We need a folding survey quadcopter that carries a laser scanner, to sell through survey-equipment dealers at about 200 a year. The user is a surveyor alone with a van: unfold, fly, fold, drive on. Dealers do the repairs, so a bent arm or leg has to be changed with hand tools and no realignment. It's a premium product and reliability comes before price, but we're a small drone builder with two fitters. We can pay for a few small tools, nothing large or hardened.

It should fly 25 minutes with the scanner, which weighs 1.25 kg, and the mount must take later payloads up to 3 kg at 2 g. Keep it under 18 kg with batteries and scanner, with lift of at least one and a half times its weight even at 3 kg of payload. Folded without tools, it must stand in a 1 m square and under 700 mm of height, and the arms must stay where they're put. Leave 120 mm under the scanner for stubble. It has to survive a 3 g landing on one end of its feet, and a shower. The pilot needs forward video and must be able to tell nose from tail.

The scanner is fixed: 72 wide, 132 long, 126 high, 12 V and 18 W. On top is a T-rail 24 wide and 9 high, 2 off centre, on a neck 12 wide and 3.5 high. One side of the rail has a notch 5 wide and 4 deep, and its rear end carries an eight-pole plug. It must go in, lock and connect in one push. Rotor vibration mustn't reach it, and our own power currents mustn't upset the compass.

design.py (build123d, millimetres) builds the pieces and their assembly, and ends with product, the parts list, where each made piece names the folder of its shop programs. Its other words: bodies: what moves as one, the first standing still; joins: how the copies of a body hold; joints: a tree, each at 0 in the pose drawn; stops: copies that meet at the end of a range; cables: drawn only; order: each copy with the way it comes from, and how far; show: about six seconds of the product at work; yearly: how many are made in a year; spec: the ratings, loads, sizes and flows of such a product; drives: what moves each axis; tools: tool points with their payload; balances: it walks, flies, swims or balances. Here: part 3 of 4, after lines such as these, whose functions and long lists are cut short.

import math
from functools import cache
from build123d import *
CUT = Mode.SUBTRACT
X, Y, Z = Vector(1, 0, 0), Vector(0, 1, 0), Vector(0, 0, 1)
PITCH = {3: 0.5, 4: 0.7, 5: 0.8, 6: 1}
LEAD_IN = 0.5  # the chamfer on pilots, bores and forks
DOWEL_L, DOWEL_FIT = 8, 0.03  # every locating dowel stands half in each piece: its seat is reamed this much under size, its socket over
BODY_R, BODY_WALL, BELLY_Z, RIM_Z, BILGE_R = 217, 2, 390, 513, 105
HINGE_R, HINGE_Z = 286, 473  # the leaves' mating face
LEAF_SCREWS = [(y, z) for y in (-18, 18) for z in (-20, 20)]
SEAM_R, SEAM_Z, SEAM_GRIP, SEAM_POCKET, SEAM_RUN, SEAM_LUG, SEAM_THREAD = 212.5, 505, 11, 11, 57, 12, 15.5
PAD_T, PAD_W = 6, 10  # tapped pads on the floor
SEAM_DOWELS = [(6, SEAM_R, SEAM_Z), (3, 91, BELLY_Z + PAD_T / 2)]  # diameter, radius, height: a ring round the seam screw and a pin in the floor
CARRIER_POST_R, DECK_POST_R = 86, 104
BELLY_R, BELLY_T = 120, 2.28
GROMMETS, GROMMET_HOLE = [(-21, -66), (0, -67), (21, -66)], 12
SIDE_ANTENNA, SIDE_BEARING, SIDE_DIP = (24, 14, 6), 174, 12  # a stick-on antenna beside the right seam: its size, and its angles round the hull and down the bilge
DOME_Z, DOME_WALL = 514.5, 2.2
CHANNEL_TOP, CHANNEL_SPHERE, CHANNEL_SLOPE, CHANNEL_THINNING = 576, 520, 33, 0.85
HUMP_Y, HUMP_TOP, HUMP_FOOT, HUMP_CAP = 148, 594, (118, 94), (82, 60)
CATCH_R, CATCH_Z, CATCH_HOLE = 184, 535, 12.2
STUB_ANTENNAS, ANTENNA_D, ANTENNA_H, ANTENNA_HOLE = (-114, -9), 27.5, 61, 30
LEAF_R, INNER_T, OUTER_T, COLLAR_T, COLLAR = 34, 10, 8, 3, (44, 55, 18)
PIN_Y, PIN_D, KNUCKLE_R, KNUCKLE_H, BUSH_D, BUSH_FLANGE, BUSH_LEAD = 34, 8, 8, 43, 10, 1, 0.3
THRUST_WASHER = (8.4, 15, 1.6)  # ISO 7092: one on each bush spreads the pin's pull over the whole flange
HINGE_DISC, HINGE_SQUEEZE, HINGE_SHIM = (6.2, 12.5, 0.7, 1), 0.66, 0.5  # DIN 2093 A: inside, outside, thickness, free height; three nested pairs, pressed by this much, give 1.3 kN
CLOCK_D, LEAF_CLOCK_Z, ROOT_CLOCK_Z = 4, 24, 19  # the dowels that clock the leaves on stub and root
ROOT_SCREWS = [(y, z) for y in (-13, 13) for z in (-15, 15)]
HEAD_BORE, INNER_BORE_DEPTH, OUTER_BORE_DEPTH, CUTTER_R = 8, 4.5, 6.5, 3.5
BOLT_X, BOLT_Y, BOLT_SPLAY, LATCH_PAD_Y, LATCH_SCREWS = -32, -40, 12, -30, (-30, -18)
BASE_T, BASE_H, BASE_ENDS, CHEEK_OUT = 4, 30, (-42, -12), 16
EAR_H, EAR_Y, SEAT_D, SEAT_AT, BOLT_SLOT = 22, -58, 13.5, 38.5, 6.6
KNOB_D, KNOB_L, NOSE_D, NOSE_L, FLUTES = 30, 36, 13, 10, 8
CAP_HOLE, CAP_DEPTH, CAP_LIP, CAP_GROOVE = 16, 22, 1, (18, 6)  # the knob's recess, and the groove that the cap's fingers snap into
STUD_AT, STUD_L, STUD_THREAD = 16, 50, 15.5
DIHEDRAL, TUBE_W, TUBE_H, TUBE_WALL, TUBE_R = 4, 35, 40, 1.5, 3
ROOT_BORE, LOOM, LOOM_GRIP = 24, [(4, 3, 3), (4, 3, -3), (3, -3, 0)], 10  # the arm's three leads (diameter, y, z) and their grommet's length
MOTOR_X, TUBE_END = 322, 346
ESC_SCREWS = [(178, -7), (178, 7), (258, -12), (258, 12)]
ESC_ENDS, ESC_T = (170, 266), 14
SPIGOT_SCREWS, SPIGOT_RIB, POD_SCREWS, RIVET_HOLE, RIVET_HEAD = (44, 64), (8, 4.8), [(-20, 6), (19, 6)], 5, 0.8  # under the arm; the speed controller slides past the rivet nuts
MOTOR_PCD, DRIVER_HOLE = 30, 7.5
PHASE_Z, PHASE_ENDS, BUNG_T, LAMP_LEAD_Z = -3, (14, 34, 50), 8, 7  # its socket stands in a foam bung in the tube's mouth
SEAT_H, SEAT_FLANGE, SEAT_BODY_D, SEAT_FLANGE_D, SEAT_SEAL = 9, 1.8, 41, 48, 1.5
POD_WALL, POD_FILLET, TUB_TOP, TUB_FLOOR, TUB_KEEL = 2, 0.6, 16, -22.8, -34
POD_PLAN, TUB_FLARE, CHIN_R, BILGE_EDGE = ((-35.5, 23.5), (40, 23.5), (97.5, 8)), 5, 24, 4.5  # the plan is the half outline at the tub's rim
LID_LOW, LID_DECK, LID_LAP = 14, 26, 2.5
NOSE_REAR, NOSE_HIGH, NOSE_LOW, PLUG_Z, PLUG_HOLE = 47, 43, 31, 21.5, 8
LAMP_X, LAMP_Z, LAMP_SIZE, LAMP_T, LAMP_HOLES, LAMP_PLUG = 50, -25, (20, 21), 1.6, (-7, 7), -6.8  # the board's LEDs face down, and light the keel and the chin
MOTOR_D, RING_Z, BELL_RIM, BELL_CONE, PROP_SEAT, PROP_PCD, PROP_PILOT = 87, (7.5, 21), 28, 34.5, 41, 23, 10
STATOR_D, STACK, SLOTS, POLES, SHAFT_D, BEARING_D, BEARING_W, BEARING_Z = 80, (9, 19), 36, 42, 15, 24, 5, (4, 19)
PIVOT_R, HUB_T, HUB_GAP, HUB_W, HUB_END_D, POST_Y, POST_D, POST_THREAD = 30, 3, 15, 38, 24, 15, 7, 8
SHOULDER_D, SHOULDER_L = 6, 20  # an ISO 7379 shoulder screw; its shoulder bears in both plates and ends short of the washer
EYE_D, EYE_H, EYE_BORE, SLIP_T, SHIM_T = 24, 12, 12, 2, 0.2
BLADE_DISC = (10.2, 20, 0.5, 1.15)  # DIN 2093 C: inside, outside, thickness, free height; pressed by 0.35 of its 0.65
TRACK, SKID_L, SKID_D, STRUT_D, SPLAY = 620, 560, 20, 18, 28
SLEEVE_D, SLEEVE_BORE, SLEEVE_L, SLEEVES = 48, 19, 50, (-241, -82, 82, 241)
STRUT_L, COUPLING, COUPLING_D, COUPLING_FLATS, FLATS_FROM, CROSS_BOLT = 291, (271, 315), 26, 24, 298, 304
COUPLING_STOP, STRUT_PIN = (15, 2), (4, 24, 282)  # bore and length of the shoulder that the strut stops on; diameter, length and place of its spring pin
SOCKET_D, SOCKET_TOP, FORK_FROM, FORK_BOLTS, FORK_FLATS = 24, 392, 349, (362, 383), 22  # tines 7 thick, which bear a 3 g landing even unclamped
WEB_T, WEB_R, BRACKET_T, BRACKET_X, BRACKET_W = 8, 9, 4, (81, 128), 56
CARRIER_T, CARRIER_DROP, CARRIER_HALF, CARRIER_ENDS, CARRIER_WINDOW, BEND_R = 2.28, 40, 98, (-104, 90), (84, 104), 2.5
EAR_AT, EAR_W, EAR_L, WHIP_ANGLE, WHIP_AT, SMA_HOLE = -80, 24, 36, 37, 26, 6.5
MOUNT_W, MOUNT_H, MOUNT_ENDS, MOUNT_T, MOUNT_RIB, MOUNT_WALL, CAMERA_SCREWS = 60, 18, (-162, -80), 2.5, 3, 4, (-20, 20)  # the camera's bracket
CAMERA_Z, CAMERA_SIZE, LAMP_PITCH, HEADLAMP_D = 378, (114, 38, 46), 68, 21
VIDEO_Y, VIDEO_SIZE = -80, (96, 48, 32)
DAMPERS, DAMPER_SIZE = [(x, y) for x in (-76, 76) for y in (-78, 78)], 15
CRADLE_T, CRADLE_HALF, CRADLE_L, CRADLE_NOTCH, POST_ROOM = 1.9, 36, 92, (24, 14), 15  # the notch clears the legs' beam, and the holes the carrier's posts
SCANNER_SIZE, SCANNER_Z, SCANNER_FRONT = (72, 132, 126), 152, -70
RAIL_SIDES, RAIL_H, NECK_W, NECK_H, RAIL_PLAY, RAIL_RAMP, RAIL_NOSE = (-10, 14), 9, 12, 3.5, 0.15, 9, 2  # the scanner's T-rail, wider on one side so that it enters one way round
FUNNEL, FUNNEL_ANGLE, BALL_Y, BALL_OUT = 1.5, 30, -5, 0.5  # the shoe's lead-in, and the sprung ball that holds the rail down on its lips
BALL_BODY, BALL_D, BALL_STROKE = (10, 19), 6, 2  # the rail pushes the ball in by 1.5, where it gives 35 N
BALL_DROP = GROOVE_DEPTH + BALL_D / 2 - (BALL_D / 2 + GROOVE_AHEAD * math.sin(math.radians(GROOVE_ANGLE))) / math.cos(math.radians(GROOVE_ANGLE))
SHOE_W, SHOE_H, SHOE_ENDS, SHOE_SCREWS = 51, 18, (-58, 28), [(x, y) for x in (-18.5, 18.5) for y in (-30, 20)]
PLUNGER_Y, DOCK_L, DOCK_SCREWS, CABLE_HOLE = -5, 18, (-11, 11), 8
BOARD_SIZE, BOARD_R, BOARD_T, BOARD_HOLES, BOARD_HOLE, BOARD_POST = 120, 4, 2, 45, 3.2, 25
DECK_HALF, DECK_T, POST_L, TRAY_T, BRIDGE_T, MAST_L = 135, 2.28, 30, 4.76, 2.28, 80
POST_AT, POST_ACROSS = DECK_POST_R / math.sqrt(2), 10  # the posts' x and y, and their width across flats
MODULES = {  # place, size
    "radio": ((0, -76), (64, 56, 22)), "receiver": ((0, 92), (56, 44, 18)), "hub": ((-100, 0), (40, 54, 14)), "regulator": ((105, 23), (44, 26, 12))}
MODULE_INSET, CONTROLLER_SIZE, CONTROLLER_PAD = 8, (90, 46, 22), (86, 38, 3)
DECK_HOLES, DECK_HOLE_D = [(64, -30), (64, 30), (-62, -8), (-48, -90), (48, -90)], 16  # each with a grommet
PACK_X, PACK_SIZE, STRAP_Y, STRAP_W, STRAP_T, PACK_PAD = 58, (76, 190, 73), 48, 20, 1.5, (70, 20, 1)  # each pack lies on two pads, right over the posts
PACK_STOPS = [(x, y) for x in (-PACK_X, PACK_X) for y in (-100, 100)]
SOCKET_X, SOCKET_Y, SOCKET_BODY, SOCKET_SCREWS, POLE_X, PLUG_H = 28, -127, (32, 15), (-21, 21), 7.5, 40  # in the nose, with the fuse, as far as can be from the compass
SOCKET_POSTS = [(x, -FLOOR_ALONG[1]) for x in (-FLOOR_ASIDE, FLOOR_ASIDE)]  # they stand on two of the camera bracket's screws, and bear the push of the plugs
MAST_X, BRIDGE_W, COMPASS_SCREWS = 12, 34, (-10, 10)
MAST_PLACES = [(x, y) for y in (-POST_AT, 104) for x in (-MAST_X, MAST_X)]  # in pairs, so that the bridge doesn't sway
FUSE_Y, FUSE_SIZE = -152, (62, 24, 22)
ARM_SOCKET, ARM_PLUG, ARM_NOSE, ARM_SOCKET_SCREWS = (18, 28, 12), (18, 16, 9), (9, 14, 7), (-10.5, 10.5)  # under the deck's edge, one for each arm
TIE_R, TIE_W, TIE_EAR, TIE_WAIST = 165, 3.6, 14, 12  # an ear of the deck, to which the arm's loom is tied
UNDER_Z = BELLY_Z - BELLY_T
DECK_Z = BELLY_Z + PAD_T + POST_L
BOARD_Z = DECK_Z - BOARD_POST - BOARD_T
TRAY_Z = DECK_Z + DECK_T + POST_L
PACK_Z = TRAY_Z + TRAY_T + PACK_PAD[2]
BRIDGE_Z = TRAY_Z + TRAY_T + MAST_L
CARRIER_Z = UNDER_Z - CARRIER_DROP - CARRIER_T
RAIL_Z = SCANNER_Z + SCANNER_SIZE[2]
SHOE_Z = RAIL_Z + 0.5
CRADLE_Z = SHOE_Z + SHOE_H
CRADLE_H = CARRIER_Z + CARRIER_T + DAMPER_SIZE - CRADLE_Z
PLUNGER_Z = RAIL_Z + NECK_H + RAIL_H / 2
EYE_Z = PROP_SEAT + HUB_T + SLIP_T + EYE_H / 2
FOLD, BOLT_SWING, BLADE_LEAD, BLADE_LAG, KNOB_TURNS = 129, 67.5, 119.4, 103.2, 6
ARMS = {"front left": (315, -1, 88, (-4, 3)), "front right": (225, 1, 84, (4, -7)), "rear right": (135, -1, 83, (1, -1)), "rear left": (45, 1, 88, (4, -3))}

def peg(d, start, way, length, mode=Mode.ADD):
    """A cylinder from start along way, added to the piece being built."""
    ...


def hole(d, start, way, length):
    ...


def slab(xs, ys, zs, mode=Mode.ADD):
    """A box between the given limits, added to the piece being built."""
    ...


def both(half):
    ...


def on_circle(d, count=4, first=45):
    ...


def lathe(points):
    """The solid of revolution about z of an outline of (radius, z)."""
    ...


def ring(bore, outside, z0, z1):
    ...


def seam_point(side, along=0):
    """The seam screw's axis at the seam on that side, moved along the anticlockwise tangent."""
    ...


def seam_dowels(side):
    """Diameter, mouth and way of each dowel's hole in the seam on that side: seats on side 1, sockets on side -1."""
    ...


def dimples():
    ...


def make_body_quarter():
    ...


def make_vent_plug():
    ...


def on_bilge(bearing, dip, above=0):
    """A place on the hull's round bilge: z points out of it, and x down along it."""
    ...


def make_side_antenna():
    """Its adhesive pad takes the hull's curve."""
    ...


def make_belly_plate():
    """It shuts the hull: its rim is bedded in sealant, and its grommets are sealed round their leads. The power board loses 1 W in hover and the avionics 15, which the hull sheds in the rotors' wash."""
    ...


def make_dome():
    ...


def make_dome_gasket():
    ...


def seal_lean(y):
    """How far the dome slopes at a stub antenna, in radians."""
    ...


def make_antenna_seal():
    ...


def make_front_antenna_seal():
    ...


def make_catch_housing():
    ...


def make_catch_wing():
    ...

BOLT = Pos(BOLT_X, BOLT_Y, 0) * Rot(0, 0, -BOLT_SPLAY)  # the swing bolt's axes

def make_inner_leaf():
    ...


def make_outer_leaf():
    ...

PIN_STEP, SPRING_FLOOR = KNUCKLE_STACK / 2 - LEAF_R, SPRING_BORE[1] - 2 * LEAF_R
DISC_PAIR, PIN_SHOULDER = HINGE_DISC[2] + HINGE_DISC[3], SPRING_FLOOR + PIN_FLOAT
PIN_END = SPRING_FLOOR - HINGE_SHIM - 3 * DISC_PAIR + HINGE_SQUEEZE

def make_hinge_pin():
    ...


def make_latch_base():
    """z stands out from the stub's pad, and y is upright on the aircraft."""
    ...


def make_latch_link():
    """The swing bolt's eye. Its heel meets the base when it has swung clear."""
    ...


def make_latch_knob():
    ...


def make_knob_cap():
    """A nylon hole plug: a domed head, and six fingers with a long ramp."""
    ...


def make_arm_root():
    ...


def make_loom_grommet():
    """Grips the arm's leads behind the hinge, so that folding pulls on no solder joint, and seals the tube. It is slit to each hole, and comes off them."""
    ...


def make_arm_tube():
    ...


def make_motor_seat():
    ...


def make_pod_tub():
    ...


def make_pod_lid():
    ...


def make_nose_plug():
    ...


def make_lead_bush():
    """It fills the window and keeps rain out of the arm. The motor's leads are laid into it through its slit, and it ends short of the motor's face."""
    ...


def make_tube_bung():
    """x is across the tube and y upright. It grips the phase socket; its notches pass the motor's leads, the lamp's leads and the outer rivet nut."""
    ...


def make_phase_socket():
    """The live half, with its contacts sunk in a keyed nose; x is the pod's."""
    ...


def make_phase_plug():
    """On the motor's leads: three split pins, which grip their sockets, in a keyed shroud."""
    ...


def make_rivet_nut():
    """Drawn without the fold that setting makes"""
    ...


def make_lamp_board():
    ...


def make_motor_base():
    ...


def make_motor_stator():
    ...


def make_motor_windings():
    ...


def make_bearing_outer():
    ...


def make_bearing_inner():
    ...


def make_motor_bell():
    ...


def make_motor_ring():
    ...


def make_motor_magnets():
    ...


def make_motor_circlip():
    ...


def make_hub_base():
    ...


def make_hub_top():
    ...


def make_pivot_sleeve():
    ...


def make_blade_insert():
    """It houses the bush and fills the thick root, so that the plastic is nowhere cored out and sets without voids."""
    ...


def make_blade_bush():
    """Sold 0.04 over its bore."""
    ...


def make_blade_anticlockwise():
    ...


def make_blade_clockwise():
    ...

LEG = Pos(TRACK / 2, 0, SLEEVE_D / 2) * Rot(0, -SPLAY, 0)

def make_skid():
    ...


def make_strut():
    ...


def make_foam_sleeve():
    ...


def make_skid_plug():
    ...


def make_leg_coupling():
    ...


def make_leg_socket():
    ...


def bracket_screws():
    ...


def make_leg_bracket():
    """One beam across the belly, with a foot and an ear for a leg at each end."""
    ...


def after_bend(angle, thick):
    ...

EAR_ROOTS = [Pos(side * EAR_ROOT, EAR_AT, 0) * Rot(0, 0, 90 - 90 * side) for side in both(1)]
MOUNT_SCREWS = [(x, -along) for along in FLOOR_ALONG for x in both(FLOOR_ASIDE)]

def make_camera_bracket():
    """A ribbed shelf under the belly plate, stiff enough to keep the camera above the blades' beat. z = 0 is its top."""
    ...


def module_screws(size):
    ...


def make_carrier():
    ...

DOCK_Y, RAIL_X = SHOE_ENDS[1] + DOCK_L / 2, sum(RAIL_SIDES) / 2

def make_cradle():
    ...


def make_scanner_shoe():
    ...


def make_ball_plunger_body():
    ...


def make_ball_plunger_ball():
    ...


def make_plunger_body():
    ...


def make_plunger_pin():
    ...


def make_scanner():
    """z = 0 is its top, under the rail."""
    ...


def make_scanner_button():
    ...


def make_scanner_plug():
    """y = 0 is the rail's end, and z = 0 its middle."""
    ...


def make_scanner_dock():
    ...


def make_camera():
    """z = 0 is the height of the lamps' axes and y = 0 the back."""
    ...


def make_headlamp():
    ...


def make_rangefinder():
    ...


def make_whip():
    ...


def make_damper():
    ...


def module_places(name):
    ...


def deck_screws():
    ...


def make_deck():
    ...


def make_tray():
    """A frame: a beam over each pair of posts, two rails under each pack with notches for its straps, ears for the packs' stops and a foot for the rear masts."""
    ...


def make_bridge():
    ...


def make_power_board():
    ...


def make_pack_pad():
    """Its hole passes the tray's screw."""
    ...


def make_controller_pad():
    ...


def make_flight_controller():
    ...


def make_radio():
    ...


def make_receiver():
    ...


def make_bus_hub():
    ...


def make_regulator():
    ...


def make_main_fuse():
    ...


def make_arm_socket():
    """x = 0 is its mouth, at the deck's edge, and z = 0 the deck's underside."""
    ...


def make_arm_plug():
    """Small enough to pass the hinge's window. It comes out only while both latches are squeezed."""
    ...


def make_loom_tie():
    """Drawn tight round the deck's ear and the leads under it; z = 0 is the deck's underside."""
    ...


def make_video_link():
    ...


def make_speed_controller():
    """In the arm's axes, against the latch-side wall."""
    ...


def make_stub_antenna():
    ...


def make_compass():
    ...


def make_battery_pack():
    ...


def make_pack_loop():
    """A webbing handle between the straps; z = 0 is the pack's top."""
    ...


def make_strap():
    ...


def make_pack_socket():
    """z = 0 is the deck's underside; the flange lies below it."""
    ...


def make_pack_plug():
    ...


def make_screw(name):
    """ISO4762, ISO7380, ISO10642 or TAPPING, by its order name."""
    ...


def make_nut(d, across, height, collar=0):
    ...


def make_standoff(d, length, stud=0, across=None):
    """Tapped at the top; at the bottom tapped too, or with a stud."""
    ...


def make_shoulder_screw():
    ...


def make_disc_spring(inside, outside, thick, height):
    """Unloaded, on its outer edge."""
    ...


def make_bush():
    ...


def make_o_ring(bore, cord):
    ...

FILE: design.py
def make_grommet(d, panel):
    r = d / 2
    return lathe([(r - 2, -1.5), (r + 1.5, -1.5), (r + 1.5, 0), (r, 0), (r, panel), (r + 1.5, panel), (r + 1.5, panel + 1.5), (r - 2, panel + 1.5)])


def make_dowel():
    return lathe([(0, 0), (2.3, 0), (2.5, 0.8), (2.5, BASE_H - 0.4), (2.2, BASE_H), (0, BASE_H)])


def make_locating_dowel(d):
    """ISO 8734: a lead of 15 degrees at z = 0, and a rounded end that is struck."""
    with BuildPart() as part:
        add(lathe([(0, 0), (d / 2 - LEAD_IN * math.tan(math.radians(15)), 0), (d / 2, LEAD_IN), (d / 2, DOWEL_L), (0, DOWEL_L)]))
        fillet(part.edges().filter_by(GeomType.CIRCLE).sort_by(Axis.Z)[-1], 0.08 * d)
    return part.part


def make_ring_dowel():
    r = SEAM_DOWELS[0][0] / 2
    return lathe([(2.15, 0), (r - 0.3, 0), (r, 0.6), (r, DOWEL_L - 0.6), (r - 0.3, DOWEL_L), (2.15, DOWEL_L)])


def make_spring_pin():
    d, length, _ = STRUT_PIN
    with BuildPart() as part:
        peg(d, (0, 0, 0), -Z, length)
        chamfer(part.edges().filter_by(GeomType.CIRCLE), 0.75, 0.4)
        hole(d - 1.6, (0, 0, 0), -Z, length)
        slab(both(0.24), (-d, 0), (-length, 0), CUT)
    return part.part


def make_stud():
    return lathe([(0, 0), (3, 0), (3, 0.6 - STUD_L), (2.4, -STUD_L), (0, -STUD_L)])


# ================================================================ Places

def facing(point, way):
    """A place at point whose z points along way."""
    return Plane(origin=point, z_dir=way).location


def at(points, z, turn=Location()):
    return [Pos(x, y, z) * turn for x, y in points]


def each(frames, *places):
    return [frame * place for frame in frames for place in places]


def copies(piece, places):
    return [place * piece for place in places]


UP, DOWN, HALF_IN = Location(), Rot(180, 0, 0), Pos(0, 0, -DOWEL_L / 2)
QUARTERS = [Rot(0, 0, bearing) for bearing, *_ in ARMS.values()]
HINGES = [q * Pos(HINGE_R, 0, HINGE_Z) for q in QUARTERS]
PINS = [h * Pos(0, PIN_Y, LEAF_R) for h in HINGES]
DISC_STACK = [Pos(0, 0, SPRING_FLOOR - HINGE_SHIM + HINGE_SQUEEZE / 2 - pairs * DISC_PAIR + z) * turn  # a rim bears on the shim, where the lug backs it, and a bore on the screw's washer
              for pairs, turn, heights in ((0, DOWN, (0, -HINGE_DISC[2])), (2, UP, (HINGE_DISC[2], 0)), (2, DOWN, (0, -HINGE_DISC[2]))) for z in heights]
KNUCKLE_ENDS = each(HINGES, Pos(0, PIN_Y, KNUCKLE_H / 2), Pos(0, PIN_Y, -KNUCKLE_H / 2) * DOWN)
TUBES = [h * Pos(OUTER_T + COLLAR_T, 0, 0) * Rot(0, -DIHEDRAL, 0) for h in HINGES]
PODS = [t * Pos(MOTOR_X, 0, 0) for t in TUBES]
MOTORS = [p * Pos(0, 0, TUBE_H / 2 + SEAT_H) for p in PODS]
PHASE_PLUGS = each(PODS, Pos(0, 0, PHASE_Z))
ROTORS = [m * Rot(0, 0, angle) for m, (_, _, angle, _) in zip(MOTORS, ARMS.values())]
PIVOTS = [r * Rot(0, 0, turn) * Pos(PIVOT_R, 0, 0) for r in ROTORS for turn in (0, 180)]
LAGS = [lag for *_, lags in ARMS.values() for lag in lags]
SENSES = [sense for _, sense, *_ in ARMS.values() for _ in range(2)]
BLADES = [p * Pos(0, 0, EYE_Z) * Rot(0, 0, lag) for p, lag in zip(PIVOTS, LAGS)]
BASES = [h * Pos(0, LATCH_PAD_Y, 0) * Rot(90, 0, 0) for h in HINGES]
KNOBS = [h * BOLT * Pos(SEAT_AT, 0, 0) * Rot(0, 90, 0) for h in HINGES]
SIDES = [UP, Rot(0, 0, 180)]
LEGS = [s * LEG for s in SIDES]
SKIDS = [leg * Rot(90, 0, 0) for leg in LEGS]
CATCHES = [s * Pos(CATCH_R, 0, CATCH_Z) for s in SIDES]
WHIPS = [Pos(0, 0, CARRIER_Z) * root * after_bend(WHIP_ANGLE, CARRIER_T) * Pos(WHIP_AT, 0, 0) for root in EAR_ROOTS]
CAMERA = Pos(0, MOUNT_ENDS[0], CAMERA_Z)
BALL_PLUNGER = Pos(RAIL_X, BALL_Y, RAIL_Z + NECK_H + RAIL_H + BALL_OUT) * DOWN
PLUNGER = facing((-SHOE_W / 2, PLUNGER_Y, PLUNGER_Z), -X)
PACK_SOCKETS = [Pos(x, SOCKET_Y, DECK_Z) for x in both(SOCKET_X)]
ARM_SOCKETS = [q * Pos(DECK_HALF, 0, DECK_Z) for q in QUARTERS]
ANTENNA_SEALS = [Pos(0, 0, CHANNEL_TOP - CHANNEL_SPHERE) * Rot(-math.degrees(seal_lean(y)), 0, 0) * Pos(0, 0, CHANNEL_SPHERE - CHANNEL_THINNING * DOME_WALL - 0.2) * DOWN for y in STUB_ANTENNAS]
SEAM_RINGS, SEAM_PINS = (each(QUARTERS, facing(start, way)) for _, start, way in seam_dowels(1))
VENTS = each(QUARTERS, *(facing(start + way * 1.2, -way) for start, way in dimples()))
NOSE_X = POD_PLAN[-1][0] + LID_LAP
ON_DECK, ON_BRIDGE = DECK_Z + DECK_T, BRIDGE_Z + BRIDGE_T
BOARD_POSTS = [(x, y) for x in both(BOARD_HOLES / 2) for y in both(BOARD_HOLES / 2)]
OPEN_SCREWS = [(x, -y) for x, y in MOUNT_SCREWS]


# Machine screws without a lock nut carry a dry locking patch, DIN 267-28; liquid locker would craze the pods.
FASTENERS = {  # piece: order name, places
    "Seam screw": ("ISO10642 M4x25", each(QUARTERS, facing(seam_point(-1, SEAM_GRIP), Y.rotate(Axis.Z, -45)))),
    "Belly screw": ("ISO7380 M4x8", at(OPEN_SCREWS, UNDER_Z, DOWN)),
    "Bracket screw": ("ISO4762 M4x12", at(bracket_screws(), UNDER_Z - BRACKET_T, DOWN)),
    "Camera bracket screw": ("ISO4762 M4x16", at(MOUNT_SCREWS, UNDER_Z - MOUNT_T, DOWN)),
    "Fork bolt": ("ISO4762 M4x30", each(LEGS, *(facing((0, -FORK_FLATS / 2, z), -Y) for z in FORK_BOLTS))),

    "Coupling bolt": ("ISO4762 M4x30", each(LEGS, facing((0, -COUPLING_FLATS / 2, CROSS_BOLT), -Y))),
    "Leaf screw": ("ISO4762 M4x16", each(HINGES, *(facing((-INNER_BORE_DEPTH, y, z), X) for y, z in LEAF_SCREWS))),
    "Root screw": ("ISO4762 M4x12", each(HINGES, *(facing((OUTER_BORE_DEPTH, y, z), -X) for y, z in ROOT_SCREWS))),
    "Hinge screw": ("ISO7380 M4x8", each(PINS, Pos(0, 0, PIN_END - 1) * DOWN)),
    "Latch screw": ("ISO10642 M4x10", each(BASES, *(Pos(x, 0, BASE_T) for x in LATCH_SCREWS))),
    "Spigot screw": ("ISO7380 M3x6", each(TUBES, *at([(x, 0) for x in SPIGOT_SCREWS], -TUBE_H / 2, DOWN))),
    "Controller screw": ("ISO7380 M3x6", each(TUBES, *(facing((x, -TUBE_W / 2, z), -Y) for x, z in ESC_SCREWS))),
    "Motor screw": ("ISO4762 M4x16", each(PODS, *at(on_circle(MOTOR_PCD), TUBE_H / 2 - TUBE_WALL, DOWN))),
    "Pod screw": ("ISO7380 M3x12", each(PODS, *at(POD_SCREWS, TUB_FLOOR, DOWN))),
    "Lamp screw": ("TAPPING 2.2x6.5", each(PODS, *at([(LAMP_X, y) for y in LAMP_HOLES], LAMP_Z + LAMP_T))),
    "Propeller screw": ("ISO4762 M3x8", each(ROTORS, *at(on_circle(PROP_PCD), PROP_SEAT + HUB_T))),
    "Hub screw": ("ISO7380 M3x10", each(ROTORS, *at([(0, y) for y in both(POST_Y)], PROP_SEAT + 2 * HUB_T + HUB_GAP))),
    "Board foot screw": ("ISO7380 M3x8", at(BOARD_POSTS, ON_DECK)),
    "Board screw": ("ISO7380 M3x6", at(BOARD_POSTS, BOARD_Z, DOWN)),
    "Module screw": ("ISO7380 M3x6", at(deck_screws(), DECK_Z, DOWN)),
    "Tray screw": ("ISO10642 M4x12", at(on_circle(2 * DECK_POST_R), TRAY_Z + TRAY_T)),
    "Socket screw": ("ISO7380 M3x6", each(PACK_SOCKETS, *at([(x, 0) for x in SOCKET_SCREWS], DECK_T))),
    "Socket post screw": ("ISO7380 M4x8", at(SOCKET_POSTS, ON_DECK)),
    "Pack stop screw": ("ISO7380 M4x12", at(PACK_STOPS, TRAY_Z, DOWN)),
    "Mast screw": ("ISO7380 M4x12", at(MAST_PLACES, TRAY_Z, DOWN)),
    "Bridge screw": ("ISO7380 M4x8", at(MAST_PLACES, ON_BRIDGE)),
    "Compass screw": ("ISO7380 M3x6", at([(x, HUMP_Y) for x in COMPASS_SCREWS], BRIDGE_Z, DOWN)),
    "Carrier screw": ("ISO7380 M4x10", at(on_circle(2 * CARRIER_POST_R), CARRIER_Z, DOWN)),
    "Arm socket screw": ("ISO7380 M3x8", each(ARM_SOCKETS, *at([(-ARM_SOCKET[0] / 2, y) for y in ARM_SOCKET_SCREWS], DECK_T))),
    "Fuse screw": ("ISO7380 M3x6", at([(x, FUSE_Y) for x, _ in module_screws(FUSE_SIZE)], DECK_Z, DOWN)),
    "Shoe screw": ("ISO4762 M4x10", at(SHOE_SCREWS, CRADLE_Z + CRADLE_T)),
    "Dock screw": ("ISO4762 M3x8", at([(x, DOCK_Y) for x in DOCK_SCREWS], CRADLE_Z + CRADLE_T)),
    "Camera screw": ("ISO7380 M3x10", each([CAMERA], *(facing((x, MOUNT_WALL, 0), Y) for x in CAMERA_SCREWS))),
    "Video screw": ("ISO7380 M3x6", at([(x, VIDEO_Y) for x, _ in module_screws(VIDEO_SIZE)], CARRIER_Z + CARRIER_T)),
}


def screws(piece):
    name, places = FASTENERS[piece]
    return copies(make_screw(name), places)


if __name__ == "__main__":
    assembly = Compound(children=[
        *copies(make_body_quarter(), QUARTERS),  # Body quarter
        *copies(make_ring_dowel(), each(SEAM_RINGS, HALF_IN)),  # Seam ring dowel
        *copies(make_locating_dowel(SEAM_DOWELS[1][0]), each(SEAM_PINS, HALF_IN)),  # Seam dowel
        Pos(0, 0, UNDER_Z) * make_belly_plate(),  # Belly plate-1
        *copies(make_grommet(GROMMET_HOLE, BELLY_T), at(GROMMETS, UNDER_Z)),  # Grommet
        Pos(0, 0, RIM_Z) * make_dome_gasket(),  # Dome gasket-1
        *copies(make_vent_plug(), VENTS),  # Vent plug
        on_bilge(SIDE_BEARING, SIDE_DIP) * make_side_antenna(),  # Side antenna-1
        UP * make_dome(),  # Dome-1
        ANTENNA_SEALS[1] * make_antenna_seal(),  # Antenna seal-1
        ANTENNA_SEALS[0] * make_front_antenna_seal(),  # Front antenna seal-1
        *copies(make_catch_housing(), CATCHES),  # Catch housing
        *copies(make_catch_wing(), CATCHES),  # Catch wing
        *copies(make_inner_leaf(), HINGES),  # Inner leaf
        *copies(make_outer_leaf(), HINGES),  # Outer leaf
        *copies(make_bush(), KNUCKLE_ENDS),  # Hinge bush
        *copies(ring(*THRUST_WASHER[:2], 0, THRUST_WASHER[2]), each(KNUCKLE_ENDS, Pos(0, 0, BUSH_FLANGE))),  # Thrust washer
        *copies(make_hinge_pin(), PINS),  # Hinge pin
        *copies(ring(*HINGE_DISC[:2], -HINGE_SHIM, 0), each(PINS, Pos(0, 0, SPRING_FLOOR))),  # Hinge shim
        *copies(make_disc_spring(*HINGE_DISC), each(PINS, *DISC_STACK)),  # Hinge spring
        *copies(ring(4.3, 12, 0, 1), each(PINS, Pos(0, 0, PIN_END) * DOWN)),  # Hinge washer
        *copies(make_locating_dowel(CLOCK_D), each(HINGES, facing((-INNER_T, 0, LEAF_CLOCK_Z), X) * HALF_IN, facing((OUTER_T + COLLAR_T, 0, ROOT_CLOCK_Z), -X) * HALF_IN)),  # Leaf dowel
        *copies(make_o_ring(23.5, 2), each(HINGES, facing((-0.75, 0, 0), X))),  # Hinge seal
        *copies(make_latch_base(), BASES),  # Latch base
        *copies(make_dowel(), each(HINGES, Pos(BOLT_X, BOLT_Y, -BASE_H / 2))),  # Latch dowel
        *copies(make_latch_link(), each(HINGES, BOLT)),  # Latch link
        *copies(make_stud(), each(HINGES, BOLT * facing((STUD_AT, 0, 0), -X))),  # Latch stud
        *copies(make_latch_knob(), KNOBS),  # Latch knob
        *copies(make_nut(6, 10, 5.2, 1.8), each(KNOBS, Pos(0, 0, KNOB_L - CAP_DEPTH + KNOB_TURNS * PITCH[6]))),  # Keeper nut
        *copies(make_knob_cap(), each(KNOBS, Pos(0, 0, KNOB_L))),  # Knob cap
        *copies(make_arm_root(), TUBES),  # Arm root
        *copies(make_loom_grommet(), TUBES),  # Loom grommet
        *copies(make_arm_tube(), TUBES),  # Arm tube
        *copies(make_speed_controller(), TUBES),  # Speed controller
        *copies(make_lead_bush(), each(PODS, Pos(0, 0, TUBE_H / 2 - TUBE_WALL))),  # Lead bush
        *copies(make_tube_bung(), each(TUBES, Plane.YZ.offset(TUBE_END - BUNG_T).location)),  # Tube bung
        *copies(make_phase_socket(), PHASE_PLUGS),  # Phase socket
        *copies(make_phase_plug(), PHASE_PLUGS),  # Phase plug
        *copies(make_rivet_nut(), each(PODS, *at(POD_SCREWS, -TUBE_H / 2, DOWN))),  # Rivet nut
        *copies(make_motor_seat(), each(PODS, Pos(0, 0, TUBE_H / 2))),  # Motor seat
        *copies(make_o_ring(SEAT_BODY_D, SEAT_SEAL), each(PODS, Pos(0, 0, (LID_DECK + TUBE_H / 2 + SEAT_H - SEAT_FLANGE) / 2))),  # Seat seal
        *copies(make_pod_tub(), PODS[:2]),  # Front pod tub
        *copies(make_pod_tub(), PODS[2:]),  # Rear pod tub
        *copies(make_pod_lid(), PODS[:2]),  # Front pod lid
        *copies(make_pod_lid(), PODS[2:]),  # Rear pod lid
        *copies(make_nose_plug(), each(PODS[:2], facing((NOSE_X, 0, PLUG_Z), X))),  # Front nose plug
        *copies(make_nose_plug(), each(PODS[2:], facing((NOSE_X, 0, PLUG_Z), X))),  # Rear nose plug
        *copies(make_lamp_board(), each(PODS, Pos(LAMP_X, 0, LAMP_Z + LAMP_T) * DOWN)),  # Lamp board
        *copies(make_motor_base(), MOTORS),  # Motor base
        *copies(make_motor_stator(), MOTORS),  # Motor stator
        *copies(make_motor_windings(), MOTORS),  # Motor windings
        *copies(make_bearing_outer(), each(MOTORS, *(Pos(0, 0, z) for z in BEARING_Z))),  # Motor bearing outer ring
        *copies(make_bearing_inner(), each(ROTORS, *(Pos(0, 0, z) for z in BEARING_Z))),  # Motor bearing inner ring
        *copies(make_motor_bell(), ROTORS),  # Motor bell
        *copies(make_motor_ring(), ROTORS),  # Motor ring
        *copies(make_motor_magnets(), ROTORS),  # Motor magnets
        *copies(make_motor_circlip(), ROTORS),  # Motor circlip
        *copies(make_hub_base(), each(ROTORS, Pos(0, 0, PROP_SEAT))),  # Hub base
        *copies(make_hub_top(), each(ROTORS, Pos(0, 0, PROP_SEAT + HUB_T + HUB_GAP))),  # Hub top
        *copies(make_blade_anticlockwise(), [b for b, sense in zip(BLADES, SENSES) if sense > 0]),  # Anticlockwise blade
        *copies(make_blade_clockwise(), [b for b, sense in zip(BLADES, SENSES) if sense < 0]),  # Clockwise blade
        *copies(make_blade_insert(), BLADES),  # Blade insert
        *copies(make_blade_bush(), each(BLADES, Pos(0, 0, -EYE_H / 2))),  # Blade bush
        *copies(make_pivot_sleeve(), each(PIVOTS, Pos(0, 0, PROP_SEAT + HUB_T))),  # Pivot sleeve
        *copies(make_shoulder_screw(), each(PIVOTS, Pos(0, 0, PROP_SEAT + 2 * HUB_T + HUB_GAP - SHOULDER_L))),  # Blade screw
        *copies(ring(5.3, 10, 0, 1), each(PIVOTS, Pos(0, 0, PROP_SEAT) * DOWN)),  # Blade washer
        *copies(make_nut(5, 8, 4.7, 1.5), each(PIVOTS, Pos(0, 0, PROP_SEAT - 1) * DOWN)),  # Blade nut
        *copies(ring(10.5, 20, 0, SLIP_T), each(PIVOTS, Pos(0, 0, PROP_SEAT + HUB_T))),  # Slip washer
        *copies(ring(BLADE_DISC[0], 22, 0, SHIM_T), each(PIVOTS, Pos(0, 0, EYE_Z + EYE_H / 2))),  # Blade shim
        *copies(make_disc_spring(*BLADE_DISC), each(PIVOTS, Pos(0, 0, EYE_Z + EYE_H / 2 + SHIM_T))),  # Disc spring
        Pos(0, 0, UNDER_Z) * make_leg_bracket(),  # Leg bracket-1
        *copies(make_leg_socket(), LEGS),  # Leg socket
        *copies(make_leg_coupling(), LEGS),  # Leg coupling
        *copies(make_strut(), LEGS),  # Strut
        *copies(make_spring_pin(), each(LEGS, Pos(0, STRUT_PIN[1] / 2, STRUT_PIN[2]) * Rot(-90, 0, 0))),  # Strut pin
        *copies(make_skid(), SKIDS),  # Skid
        *copies(make_foam_sleeve(), each(SKIDS, *(Pos(0, 0, z) for z in SLEEVES))),  # Foam sleeve
        *copies(make_skid_plug(), each(SKIDS, Pos(0, 0, SKID_L / 2), DOWN * Pos(0, 0, SKID_L / 2))),  # Skid plug
        *copies(make_nut(4, 7, 3.2, 1.8), each(LEGS, *(facing((0, FORK_FLATS / 2, z), Y) for z in FORK_BOLTS), facing((0, COUPLING_FLATS / 2, CROSS_BOLT), Y))),  # Leg nut
        *copies(make_standoff(4, CARRIER_DROP, 8), at(on_circle(2 * CARRIER_POST_R), UNDER_Z, DOWN)),  # Carrier post
        Pos(0, 0, CARRIER_Z) * make_carrier(),  # Carrier-1
        *copies(make_damper(), at(DAMPERS, CARRIER_Z + CARRIER_T)),  # Damper
        *copies(make_nut(4, 7, 3.2, 1.8), at(DAMPERS, CARRIER_Z, DOWN) + at(DAMPERS, CRADLE_Z + CRADLE_H + CRADLE_T)),  # Damper nut
        Pos(0, 0, CRADLE_Z) * make_cradle(),  # Cradle-1
        Pos(0, 0, SHOE_Z) * make_scanner_shoe(),  # Scanner shoe-1
        Pos(0, DOCK_Y, CRADLE_Z) * make_scanner_dock(),  # Scanner dock-1
        PLUNGER * make_plunger_body(),  # Plunger body-1
        PLUNGER * make_plunger_pin(),  # Plunger pin-1
        BALL_PLUNGER * make_ball_plunger_body(),  # Ball plunger body-1
        BALL_PLUNGER * Pos(0, 0, BALL_OUT + BALL_DROP - BALL_STROKE) * make_ball_plunger_ball(),  # Ball plunger ball-1
        Pos(0, 0, RAIL_Z) * make_scanner(),  # Scanner-1
        facing((0, SCANNER_FRONT - 2, RAIL_Z - 48), -Y) * make_scanner_button(),  # Scanner button-1
        Pos(0, SHOE_ENDS[1], PLUNGER_Z) * make_scanner_plug(),  # Scanner plug-1
        Pos(0, 0, UNDER_Z) * make_camera_bracket(),  # Camera bracket-1
        CAMERA * make_camera(),  # Camera-1
        *copies(make_headlamp(), each([CAMERA], *(facing((x, 4 - CAMERA_SIZE[1], 0), -Y) for x in both(LAMP_PITCH / 2)))),  # Headlamp
        CAMERA * Pos(0, 6 - CAMERA_SIZE[1], CAMERA_SIZE[2] / 2 + 3) * make_rangefinder(),  # Rangefinder-1
        Pos(0, VIDEO_Y, CARRIER_Z) * DOWN * make_video_link(),  # Video link-1
        *copies(make_whip(), WHIPS),  # Whip antenna
        *copies(make_standoff(3, BOARD_POST), at(BOARD_POSTS, BOARD_Z + BOARD_T)),  # Board post
        Pos(0, 0, BOARD_Z) * make_power_board(),  # Power board-1
        *copies(make_standoff(4, POST_L, 8, POST_ACROSS), at(on_circle(2 * DECK_POST_R), BELLY_Z + PAD_T) + at(on_circle(2 * DECK_POST_R), ON_DECK)),  # Deck post
        *copies(make_standoff(4, POST_L), at(SOCKET_POSTS, BELLY_Z + PAD_T)),  # Socket post
        Pos(0, 0, DECK_Z) * make_deck(),  # Deck-1
        *copies(make_grommet(DECK_HOLE_D, DECK_T), at(DECK_HOLES, DECK_Z)),  # Deck grommet
        Pos(0, 0, ON_DECK) * make_controller_pad(),  # Controller pad-1
        Pos(0, 0, ON_DECK + CONTROLLER_PAD[2]) * make_flight_controller(),  # Flight controller-1
        *copies(make_radio(), at(module_places("radio"), ON_DECK)),  # Radio
        *copies(make_receiver(), at(module_places("receiver"), ON_DECK)),  # Satellite receiver
        *copies(make_bus_hub(), at(module_places("hub"), ON_DECK)),  # Bus hub
        *copies(make_regulator(), at(module_places("regulator"), ON_DECK)),  # Regulator
        *copies(make_arm_socket(), ARM_SOCKETS),  # Arm socket
        *copies(make_arm_plug(), each(ARM_SOCKETS, Pos(0, 0, -ARM_SOCKET[2] / 2))),  # Arm plug
        *copies(make_loom_tie(), each(QUARTERS, Pos(TIE_R, 0, DECK_Z))),  # Loom tie
        Pos(0, 0, TRAY_Z) * make_tray(),  # Tray-1
        Pos(0, FUSE_Y, ON_DECK) * make_main_fuse(),  # Main fuse-1
        *copies(make_pack_pad(), each(SIDES, *at([(PACK_X, y) for y in both(POST_AT)], TRAY_Z + TRAY_T))),  # Pack pad
        *copies(make_standoff(4, POST_L), at(PACK_STOPS, TRAY_Z + TRAY_T)),  # Pack stop
        *copies(make_battery_pack(), [Pos(x, 0, PACK_Z) for x in both(PACK_X)]),  # Battery pack
        *copies(make_pack_loop(), [Pos(x, 0, PACK_Z + PACK_SIZE[2]) for x in both(PACK_X)]),  # Pack loop
        *copies(make_strap(), [Pos(x, y, TRAY_Z) for x in both(PACK_X) for y in both(STRAP_Y)]),  # Strap
        *copies(make_pack_socket(), PACK_SOCKETS),  # Pack socket
        *copies(make_pack_plug(), PACK_SOCKETS),  # Pack plug
        *copies(make_standoff(4, MAST_L), at(MAST_PLACES, TRAY_Z + TRAY_T)),  # Mast
        Pos(0, 0, BRIDGE_Z) * make_bridge(),  # Bridge-1
        *copies(make_stub_antenna(), at([(0, y) for y in STUB_ANTENNAS], ON_BRIDGE)),  # Stub antenna
        Pos(0, HUMP_Y, ON_BRIDGE) * make_compass(),  # Compass-1
        *copies(make_nut(6.35, 8, 2), at([(0, y) for y in STUB_ANTENNAS], BRIDGE_Z, DOWN) + each(WHIPS, Pos(0, 0, CARRIER_T))),  # Antenna nut
        *screws("Seam screw"),  # Seam screw
        *screws("Belly screw"),  # Belly screw
        *screws("Bracket screw"),  # Bracket screw
        *screws("Camera bracket screw"),  # Camera bracket screw
        *screws("Fork bolt"),  # Fork bolt
        *screws("Coupling bolt"),  # Coupling bolt
        *screws("Leaf screw"),  # Leaf screw
        *screws("Root screw"),  # Root screw
        *screws("Hinge screw"),  # Hinge screw
        *screws("Latch screw"),  # Latch screw
        *screws("Spigot screw"),  # Spigot screw
        *screws("Controller screw"),  # Controller screw
        *screws("Motor screw"),  # Motor screw
        *screws("Pod screw"),  # Pod screw
        *screws("Lamp screw"),  # Lamp screw
        *screws("Propeller screw"),  # Propeller screw
        *screws("Hub screw"),  # Hub screw
        *screws("Board foot screw"),  # Board foot screw
        *screws("Board screw"),  # Board screw
        *screws("Module screw"),  # Module screw
        *screws("Tray screw"),  # Tray screw
        *screws("Socket screw"),  # Socket screw
        *screws("Socket post screw"),  # Socket post screw
        *screws("Pack stop screw"),  # Pack stop screw
        *screws("Mast screw"),  # Mast screw
        *screws("Bridge screw"),  # Bridge screw
        *screws("Compass screw"),  # Compass screw
        *screws("Carrier screw"),  # Carrier screw
        *screws("Arm socket screw"),  # Arm socket screw
        *screws("Fuse screw"),  # Fuse screw
        *screws("Shoe screw"),  # Shoe screw
        *screws("Dock screw"),  # Dock screw
        *screws("Camera screw"),  # Camera screw
        *screws("Video screw"),  # Video screw
    ])


# ================================================================ The product

def names(piece, k=None, count=1):
    """The copies of a piece: those of its k-th group of count, or, without k, the first count of them."""
    return [f"{piece}-{(k or 0) * count + i + 1}" for i in range(count)]


def all_of(piece):
    return names(piece, count=len(FASTENERS[piece][1]))


def spot(place, point=(0, 0, 0)):
    return [round(v, 3) for v in (place * Pos(*point)).position]


def way(place, direction):
    return [round(v, 6) for v in (Location((0, 0, 0), place.orientation) * Pos(*Vector(direction).normalized())).position]


def thread(d, start, end, male=False, pitch=None):
    return {"male": male, "d": d, "pitch": pitch or PITCH[d], "from": list(start), "to": list(end)}


def made(folder, material, finish, **more):
    return {"folder": folder, "material": material, "finish": finish, **more}


def bought(name, material, finish, grams, *threads, **more):
    return {"bought": name, "material": material, "finish": finish, "grams": grams, **({"threads": list(threads)} if threads else {}), **more}


def standoff(d, length, grams, stud=0, across=None):
    deep = min(10, length / 2)
    low = thread(d, (0, 0, 0), (0, 0, -stud), True) if stud else thread(d, (0, 0, 0), (0, 0, deep))
    return bought(f"aluminium hexagon standoff M{d} x {length}" + (f" + {stud}" if stud else "") + (f", {across} across flats" if across else ""), "aluminium", "black anodised", grams,
                  thread(d, (0, 0, length), (0, 0, length - deep)), low)


def module(name, size, grams, finish="black anodised"):
    return bought(name, "aluminium", finish, grams, *(thread(3, (x, y, 0), (x, y, 6)) for x, y in module_screws(size)))


ALLOY, SHEET, CAST = "aluminium 6061-T6", "aluminium 5052-H32", "aluminium A356"
GREY, BLACK, ORANGE, GREEN = "#6c7076 paint", "black anodised", "#ff9408 plastic", "#14c04c plastic"
OPAL_ORANGE, OPAL_GREEN = "#ff9408 diffusing plastic", "#14c04c diffusing plastic"  # the pods are the lamps' lenses: a dyed, translucent grade, of which 2 mm pass a third of the light
MOTOR = "brushless outrunner motor 8010, 100 KV, 36 slots, 42 poles, 48 V 1400 W"
CATCH, PLUNGER_UNIT = "push-in quarter-turn wing fastener with spring and detent, for a 12.2 hole", "index plunger M8x1, pin 4, travel 4, no rest position"
SCANNER, CAMERA_UNIT = "survey laser scanner with inertial unit, 12 V 18 W, T-rail", "forward camera with two LED lamps and rangefinder, 12 V 15 W"
SMA = dict(d=6.35, pitch=0.706)  # 1/4-36 UNS
PACK = "smart lithium polymer battery pack 6S 22.2 V 19 Ah 15 C, cased, with charge protection board, thermistor, isolated CAN cell monitor and lifting loop"
BALL_UNIT = "ball plunger M10 x 19, slot, steel, 20 to 40 N"

pieces = {
    "Body quarter": made("body_quarter", CAST, GREY),
    "Belly plate": made("belly_plate", ALLOY, BLACK),
    "Dome": made("dome", "ABS", "#b9bcc2 paint"),
    "Inner leaf": made("inner_leaf", ALLOY, "aluminium"),
    "Outer leaf": made("outer_leaf", ALLOY, "aluminium"),
    "Hinge pin": made("hinge_pin", "stainless steel 303", "stainless steel"),
    "Latch base": made("latch_base", ALLOY, BLACK),
    "Latch link": made("latch_link", ALLOY, BLACK),
    "Latch knob": made("latch_knob", ALLOY, BLACK),
    "Arm root": made("arm_root", CAST, GREY),
    "Arm tube": made("arm_tube", "aluminium 6063-T6", GREY),
    "Motor seat": made("motor_seat", ALLOY, BLACK),
    "Front pod tub": made("pod_tub", "PC", OPAL_ORANGE),
    "Rear pod tub": made("pod_tub", "PC", OPAL_GREEN),
    "Front pod lid": made("pod_lid", "PC", OPAL_ORANGE),
    "Rear pod lid": made("pod_lid", "PC", OPAL_GREEN),
    "Lamp board": made("lamp_board", "FR4", "white"),
    "Hub base": made("hub_base", ALLOY, BLACK),
    "Hub top": made("hub_top", ALLOY, BLACK),
    "Pivot sleeve": made("pivot_sleeve", "stainless steel 303", "stainless steel"),
    "Blade insert": made("blade_insert", ALLOY, BLACK),
    "Anticlockwise blade": made("blade_anticlockwise", "PA6-GF30", "#38383a plastic"),  # 71 g with its insert; blades are weighed and paired within 0.1 g, and each propeller is balanced on a mandrel
    "Clockwise blade": made("blade_clockwise", "PA6-GF30", "#38383a plastic"),
    "Leg bracket": made("leg_bracket", ALLOY, BLACK),
    "Leg socket": made("leg_socket", "aluminium 7075-T6", "#c02a34 anodised"),
    "Leg coupling": made("leg_coupling", ALLOY, BLACK),
    "Strut": made("strut", ALLOY, "black paint"),
    "Skid": made("skid", ALLOY, "black paint"),
    "Foam sleeve": made("foam_sleeve", "foam", "#404042 foam"),
    "Carrier": made("carrier", SHEET, BLACK),
    "Camera bracket": made("camera_bracket", ALLOY, BLACK),
    "Cradle": made("cradle", SHEET, BLACK),
    "Scanner shoe": made("scanner_shoe", ALLOY, "aluminium"),
    "Deck": made("deck", ALLOY, BLACK),
    "Tray": made("tray", ALLOY, BLACK),
    "Bridge": made("bridge", ALLOY, BLACK),
    "Power board": made("power_board", "FR4", "green"),
    "Pack pad": made("pack_pad", "rubber EPDM", "black rubber"),
    "Controller pad": made("controller_pad", "foam", "black foam"),
    "Antenna seal": made("antenna_seal", "rubber EPDM", "black rubber"),
    "Front antenna seal": made("antenna_seal_front", "rubber EPDM", "black rubber"),
    "Tube bung": made("tube_bung", "foam", "black foam"),
    "Lead bush": made("lead_bush", "foam", "black foam"),  # closed-cell EPDM, like the bung

    "Motor base": bought(MOTOR, "aluminium", "aluminium", 46, *(thread(4, (x, y, 0), (x, y, 8.5)) for x, y in on_circle(MOTOR_PCD))),
    "Motor stator": bought(MOTOR, "electrical steel", "steel", 72),
    "Motor windings": bought(MOTOR, "copper", "copper", 58),
    "Motor bearing outer ring": bought(MOTOR, "bearing steel", "steel", 4),
    "Motor bearing inner ring": bought(MOTOR, "bearing steel", "steel", 3),
    "Motor bell": bought(MOTOR, "aluminium", "aluminium", 38, *(thread(3, (x, y, PROP_SEAT), (x, y, PROP_SEAT - 7)) for x, y in on_circle(PROP_PCD))),
    "Motor ring": bought(MOTOR, "steel", "black paint", 26),
    "Motor magnets": bought(MOTOR, "neodymium", "nickel", 22),
    "Motor circlip": bought(MOTOR, "spring steel", "blackened steel", 0.6),
    "Speed controller": bought("potted three-phase speed controller 60 A, 12 cells, with lamp output", "aluminium", BLACK, 72,
                               *(thread(3, (x, TUBE_WALL - TUBE_W / 2, z), (x, TUBE_WALL - TUBE_W / 2 + 6, z)) for x, z in ESC_SCREWS)),
    "Phase socket": bought("keyed three-pole cable socket MR60 with lead cover, 3.5 mm contacts, 30 A, 60 A peak", "PA6", "yellow plastic", 5),
    "Phase plug": bought("keyed three-pole cable plug MR60 with lead cover, 3.5 mm contacts, 30 A, 60 A peak", "PA6", "yellow plastic", 5),
    "Battery pack": bought(PACK, "lithium polymer", "#27324a plastic", 2157),
    "Pack loop": bought(PACK, "fabric", "black fabric", 4),
    "Main fuse": module("bolt-down MIDI fuse 125 A 58 V in its covered holder with brass inserts", FUSE_SIZE, 34, "black plastic") | {"material": "PA6"},
    "Arm socket": bought("keyed panel socket, two 60 A poles and four signal poles", "PA6", "yellow plastic", 8,
                         *(thread(3, (-ARM_SOCKET[0] / 2, y, 0), (-ARM_SOCKET[0] / 2, y, -7)) for y in ARM_SOCKET_SCREWS)),
    "Arm plug": bought("keyed cable plug with two latches, two 60 A poles and four signal poles", "PA6", "yellow plastic", 6),
    "Loom tie": bought("cable tie 3.6 x 140, nylon", "PA6", "black plastic", 0.3),
    "Strap": bought("hook-and-loop strap 20 mm", "fabric", "black fabric", 7),
    "Pack socket": bought("anti-spark panel socket with two 8 mm poles, four signal poles and brass nuts, keyed, 150 A", "PA6", "black plastic", 22, *(thread(3, (x, 0, 0), (x, 0, -4.5)) for x in SOCKET_SCREWS)),
    "Pack plug": bought("plug with two 8 mm poles and four signal poles, keyed, 150 A", "PA6", "black plastic", 20),

    "Flight controller": bought("flight controller with three inertial units and barometer, 5 V 3 W", "aluminium", "dark grey paint", 75),
    "Radio": module("control, telemetry and video radio with Ethernet port and fan, 5 V 5 W", MODULES["radio"][1], 70),
    "Satellite receiver": module("dual-antenna RTK satellite receiver, 5 V 2 W", MODULES["receiver"][1], 45),
    "Bus hub": module("CAN bus hub, 5 V", MODULES["hub"][1], 20),
    "Regulator": module("step-down regulator 60 V to 5 V 5 A", MODULES["regulator"][1], 22),
    "Video link": module("video encoder, payload interface and 12 V 5 A converter, 60 V input", VIDEO_SIZE, 110),
    "Compass": bought("satellite antenna and compass on a foot with brass inserts, 5 V", "ABS", "black plastic", 42, *(thread(3, (x, 0, 0), (x, 0, 6)) for x in COMPASS_SCREWS)),
    "Stub antenna": bought("helical stub antenna 27.5 x 61, SMA bulkhead", "ABS", "#2c2c30 plastic", 22, thread(start=(0, 0, 0), end=(0, 0, -10), male=True, **SMA)),
    "Whip antenna": bought("whip antenna 172, SMA bulkhead", "TPE", "black plastic", 20, thread(start=(0, 0, 0), end=(0, 0, 10), male=True, **SMA)),
    "Side antenna": bought("stick-on antenna 24 x 14 x 6, 2.4 GHz, with 0.5 m of RG178", "ABS", "black plastic", 3),
    "Antenna nut": bought("SMA nut 1/4-36", "brass", "brass", 0.4, thread(start=(0, 0, 0), end=(0, 0, 2), **SMA)),
    "Camera": bought(CAMERA_UNIT, "aluminium", "black paint", 130, *(thread(3, (x, 0, 0), (x, -7, 0)) for x in CAMERA_SCREWS)),
    "Headlamp": bought(CAMERA_UNIT, "PC", "white plastic", 3),
    "Rangefinder": bought(CAMERA_UNIT, "aluminium", "aluminium", 8),
    "Scanner": bought(SCANNER, "aluminium", "#c9c7c2 paint", 1248),
    "Scanner button": bought(SCANNER, "ABS", "black plastic", 1),
    "Scanner plug": bought(SCANNER, "PA6", "black plastic", 1),
    "Scanner dock": bought("blind-mating payload socket with floating contacts, 8 poles, 5 A", "PA6", "black plastic", 14, *(thread(3, (x, 0, 0), (x, 0, -7)) for x in DOCK_SCREWS)),
    "Plunger body": bought(PLUNGER_UNIT, "zinc steel", "zinc steel", 6, thread(8, (0, 0, -1), (0, 0, -15), True, 1)),
    "Plunger pin": bought(PLUNGER_UNIT, "steel", "black", 6),
    "Ball plunger body": bought(BALL_UNIT, "mild steel", "blackened steel", 8.9, thread(BALL_BODY[0], (0, 0, -BALL_BODY[1]), (0, 0, 0), True, 1.5)),  # with a locking patch
    "Ball plunger ball": bought(BALL_UNIT, "hardened steel", "hardened steel", 0.9),
    "Damper": bought("silicone gel damper 15 x 15, 3 N/mm, two studs M4 x 10", "silicone", "black rubber", 6,
                     thread(4, (0, 0, 0), (0, 0, -10), True), thread(4, (0, 0, DAMPER_SIZE), (0, 0, DAMPER_SIZE + 10), True)),  # with the scanner, 14 Hz upright and 7 Hz rocking, under the rotors' 39
    "Damper nut": {"bought": "ISO10511 M4"},
    "Catch housing": bought(CATCH, "PA6", "black plastic", 3),
    "Catch wing": bought(CATCH, "zinc", "black paint", 12),
    "Dome gasket": bought("EPDM sponge gasket 4.5 x 2.4, spliced ring 434", "foam", "black rubber", 6),
    "Grommet": bought("rubber grommet for a 12 mm hole, 12 x 8, 2.3 mm panel", "rubber", "black rubber", 0.6),
    "Deck grommet": bought("rubber grommet for a 16 mm hole, 16 x 12, 2.3 mm panel", "rubber", "black rubber", 0.9),
    "Hinge bush": bought("flanged plain bush 8 x 10 x 10, flange 15, plastic", "filled pa6 with solid lubricant", "dark grey plastic", 0.6),
    "Hinge shim": bought("hardened shim 6.2 x 12.5 x 0.5", "spring steel", "blackened steel", 0.4),  # chosen from 0.1 to 1.2 to set the hinge's friction
    "Thrust washer": bought("small washer ISO 7092 M8, 8.4 x 15 x 1.6, A2, 200 HV", "stainless steel 304", "stainless steel", 1.5),
    "Hinge spring": bought("disc spring DIN 2093 A, 12.5 x 6.2 x 0.7, 660 N", "spring steel 51CrV4", "blackened steel", 0.5, flexible=True),
    "Hinge washer": bought("large washer ISO 7093 M4, 4.3 x 12 x 1, 300 HV", "hardened steel", "zinc steel", 0.8),
    "Leaf dowel": bought("hardened dowel pin 4 m6 x 8, steel, ISO 8734", "hardened steel, 60 HRC", "ground steel", 0.8),
    "Seam dowel": bought("hardened dowel pin 3 m6 x 8, steel, ISO 8734", "hardened steel, 60 HRC", "ground steel", 0.45),
    "Seam ring dowel": bought("ring dowel 6 m6 x 4.3 x 8, steel", "hardened steel", "ground steel", 0.85),
    "Hinge seal": {"bought": "ORING 23.5x2"},  # stretched into its groove, so that it stays when the arm is folded
    "Seat seal": {"bought": "ORING 41x1.5"},  # presses the pod's lid onto the tube
    "Latch dowel": bought("hardened dowel pin 5 m6 x 30, steel, ISO 8734", "hardened steel, 60 HRC", "ground steel", 4.6),
    "Latch stud": {"bought": "ROD M6x50", "finish": "stainless steel"},  # bonded into the link, with a polyamide patch that keeps the knob from shaking loose
    "Knob cap": bought("hole plug 16 mm, domed head 20, panel 0.8 to 3.2", "PA6", "#f4703a plastic", 0.9),
    "Rivet nut": bought("blind rivet nut M3, flat head, sheet 0.5-2, steel", "zinc steel", "zinc steel", 0.9, thread(3, (0, 0, -4.5), (0, 0, -8.2))),
    "Vent plug": bought("porous breather plug 3 x 1.6", "sintered stainless steel", "black", 0.05),
    "Loom grommet": bought("slit three-hole cable clamp grommet for a 24 mm hole, 10 long, EPDM", "rubber", "black rubber", 5),
    "Keeper nut": {"bought": "ISO7040 M6"},  # keeps the knob on its stud
    "Front nose plug": bought("hole plug for an 8 mm hole, orange", "PA6", ORANGE, 0.5),
    "Rear nose plug": bought("hole plug for an 8 mm hole, green", "PA6", GREEN, 0.5),
    "Blade screw": bought("shoulder screw 6 x 20, M5, ISO 7379, 12.9", "alloy steel 12.9", "blackened steel", 8.2, thread(5, (0, 0, -2.4), (0, 0, -9.5), True)),
    "Blade nut": {"bought": "ISO7040 M5"},  # 4 N m, which puts 80 MPa on the plates under the sleeve
    "Blade washer": {"bought": "ISO7089 M5"},
    "Blade bush": bought("wrapped composite bush 10 x 12 x 12", "mild steel strip with sintered bronze and PTFE lining", "tin-plated steel", 3.1),
    "Slip washer": bought("ptfe washer M10, 10.5 x 20 x 2", "PTFE", "white plastic", 1),
    "Blade shim": bought("hardened shim 10.2 x 22 x 0.2", "spring steel", "blackened steel", 0.5),  # chosen from 0.1 to 0.3 to set the blade's friction
    "Disc spring": bought("disc spring DIN 2093 C, 20 x 10.2 x 0.5, 254 N", "spring steel 51CrV4", "blackened steel", 0.9, flexible=True),
    "Strut pin": bought("slotted spring pin ISO 8752 4 x 24, heavy duty, 11.24 kN", "spring steel", "oiled spring steel", 1.4),
    "Leg nut": {"bought": "ISO10511 M4"},
    "Skid plug": bought("recessed ribbed insert for a 20 x 2 tube", "LDPE", "black plastic", 1.5),
    "Carrier post": standoff(4, CARRIER_DROP, 4, 8),
    "Deck post": standoff(4, POST_L, 7, 8, POST_ACROSS),
    "Socket post": standoff(4, POST_L, 3),
    "Pack stop": standoff(4, POST_L, 3),
    "Board post": standoff(3, BOARD_POST, 1.4),
    "Mast": standoff(4, MAST_L, 8),
    **{piece: {"bought": name, **({"finish": "blackened steel"} if piece in ("Hub screw", "Coupling bolt", "Fork bolt") else {"finish": "stainless steel"})} for piece, (name, _) in FASTENERS.items()},
}

bodies, joints, stops, joins, drives = {"frame": []}, [], [], [], []
arm_steps, propeller_steps, cables = [], [], []


def put(what, place=UP, direction=Z, travel=30):
    return {"put": what, "from": way(place, direction), "travel": travel}


def led(what, place, *moves):
    """A step whose way out is several straight moves."""
    return {"put": what, "path": [[round(v * Vector(move).length, 3) for v in way(place, move)] for move in moves]}


def group(name, steps, place=UP, direction=Z, travel=60):
    return [{"group": name, "steps": steps}, put([f"@{name}"], place, direction, travel)]


def stowed(*arms):
    """Both blades of these arms lie back along the arm."""
    return {f"{arm} blade {i + 1}": (1 - 2 * i) * 90 - lag for arm in arms for i, lag in enumerate(ARMS[arm][3])}


def run(body, place, *stations):
    """Points of a cable's way on one body, each with its direction."""
    return [[body, spot(place, point), way(place, direction)] for point, direction in stations]


def lead(d, colour, *runs):
    cables.append({"d": d, "finish": f"{colour} rubber", "through": [station for part in runs for station in part]})


def pair(d, apart, *runs):
    """A red lead and its black return, side by side in the direction apart."""
    for side, colour in ((1, "red"), (-1, "black")):
        shift = Vector(apart).normalized() * side * (d / 2 + 0.1)
        lead(d, colour, [[body, spot(UP, Vector(point) + shift), direction] for part in runs for body, point, direction in part])


BOARD_TOP, LOOM_Z, ESC_Y = BOARD_Z + BOARD_T, BOARD_Z + 16, TUBE_WALL - TUBE_W / 2 + ESC_T / 2
PLUG_LEVEL, TIE_LEVEL, BIGHT_X, BIGHT_R = DECK_Z - ARM_SOCKET[2] / 2, DECK_Z - LOOM[0][0] / 2, 186, 20
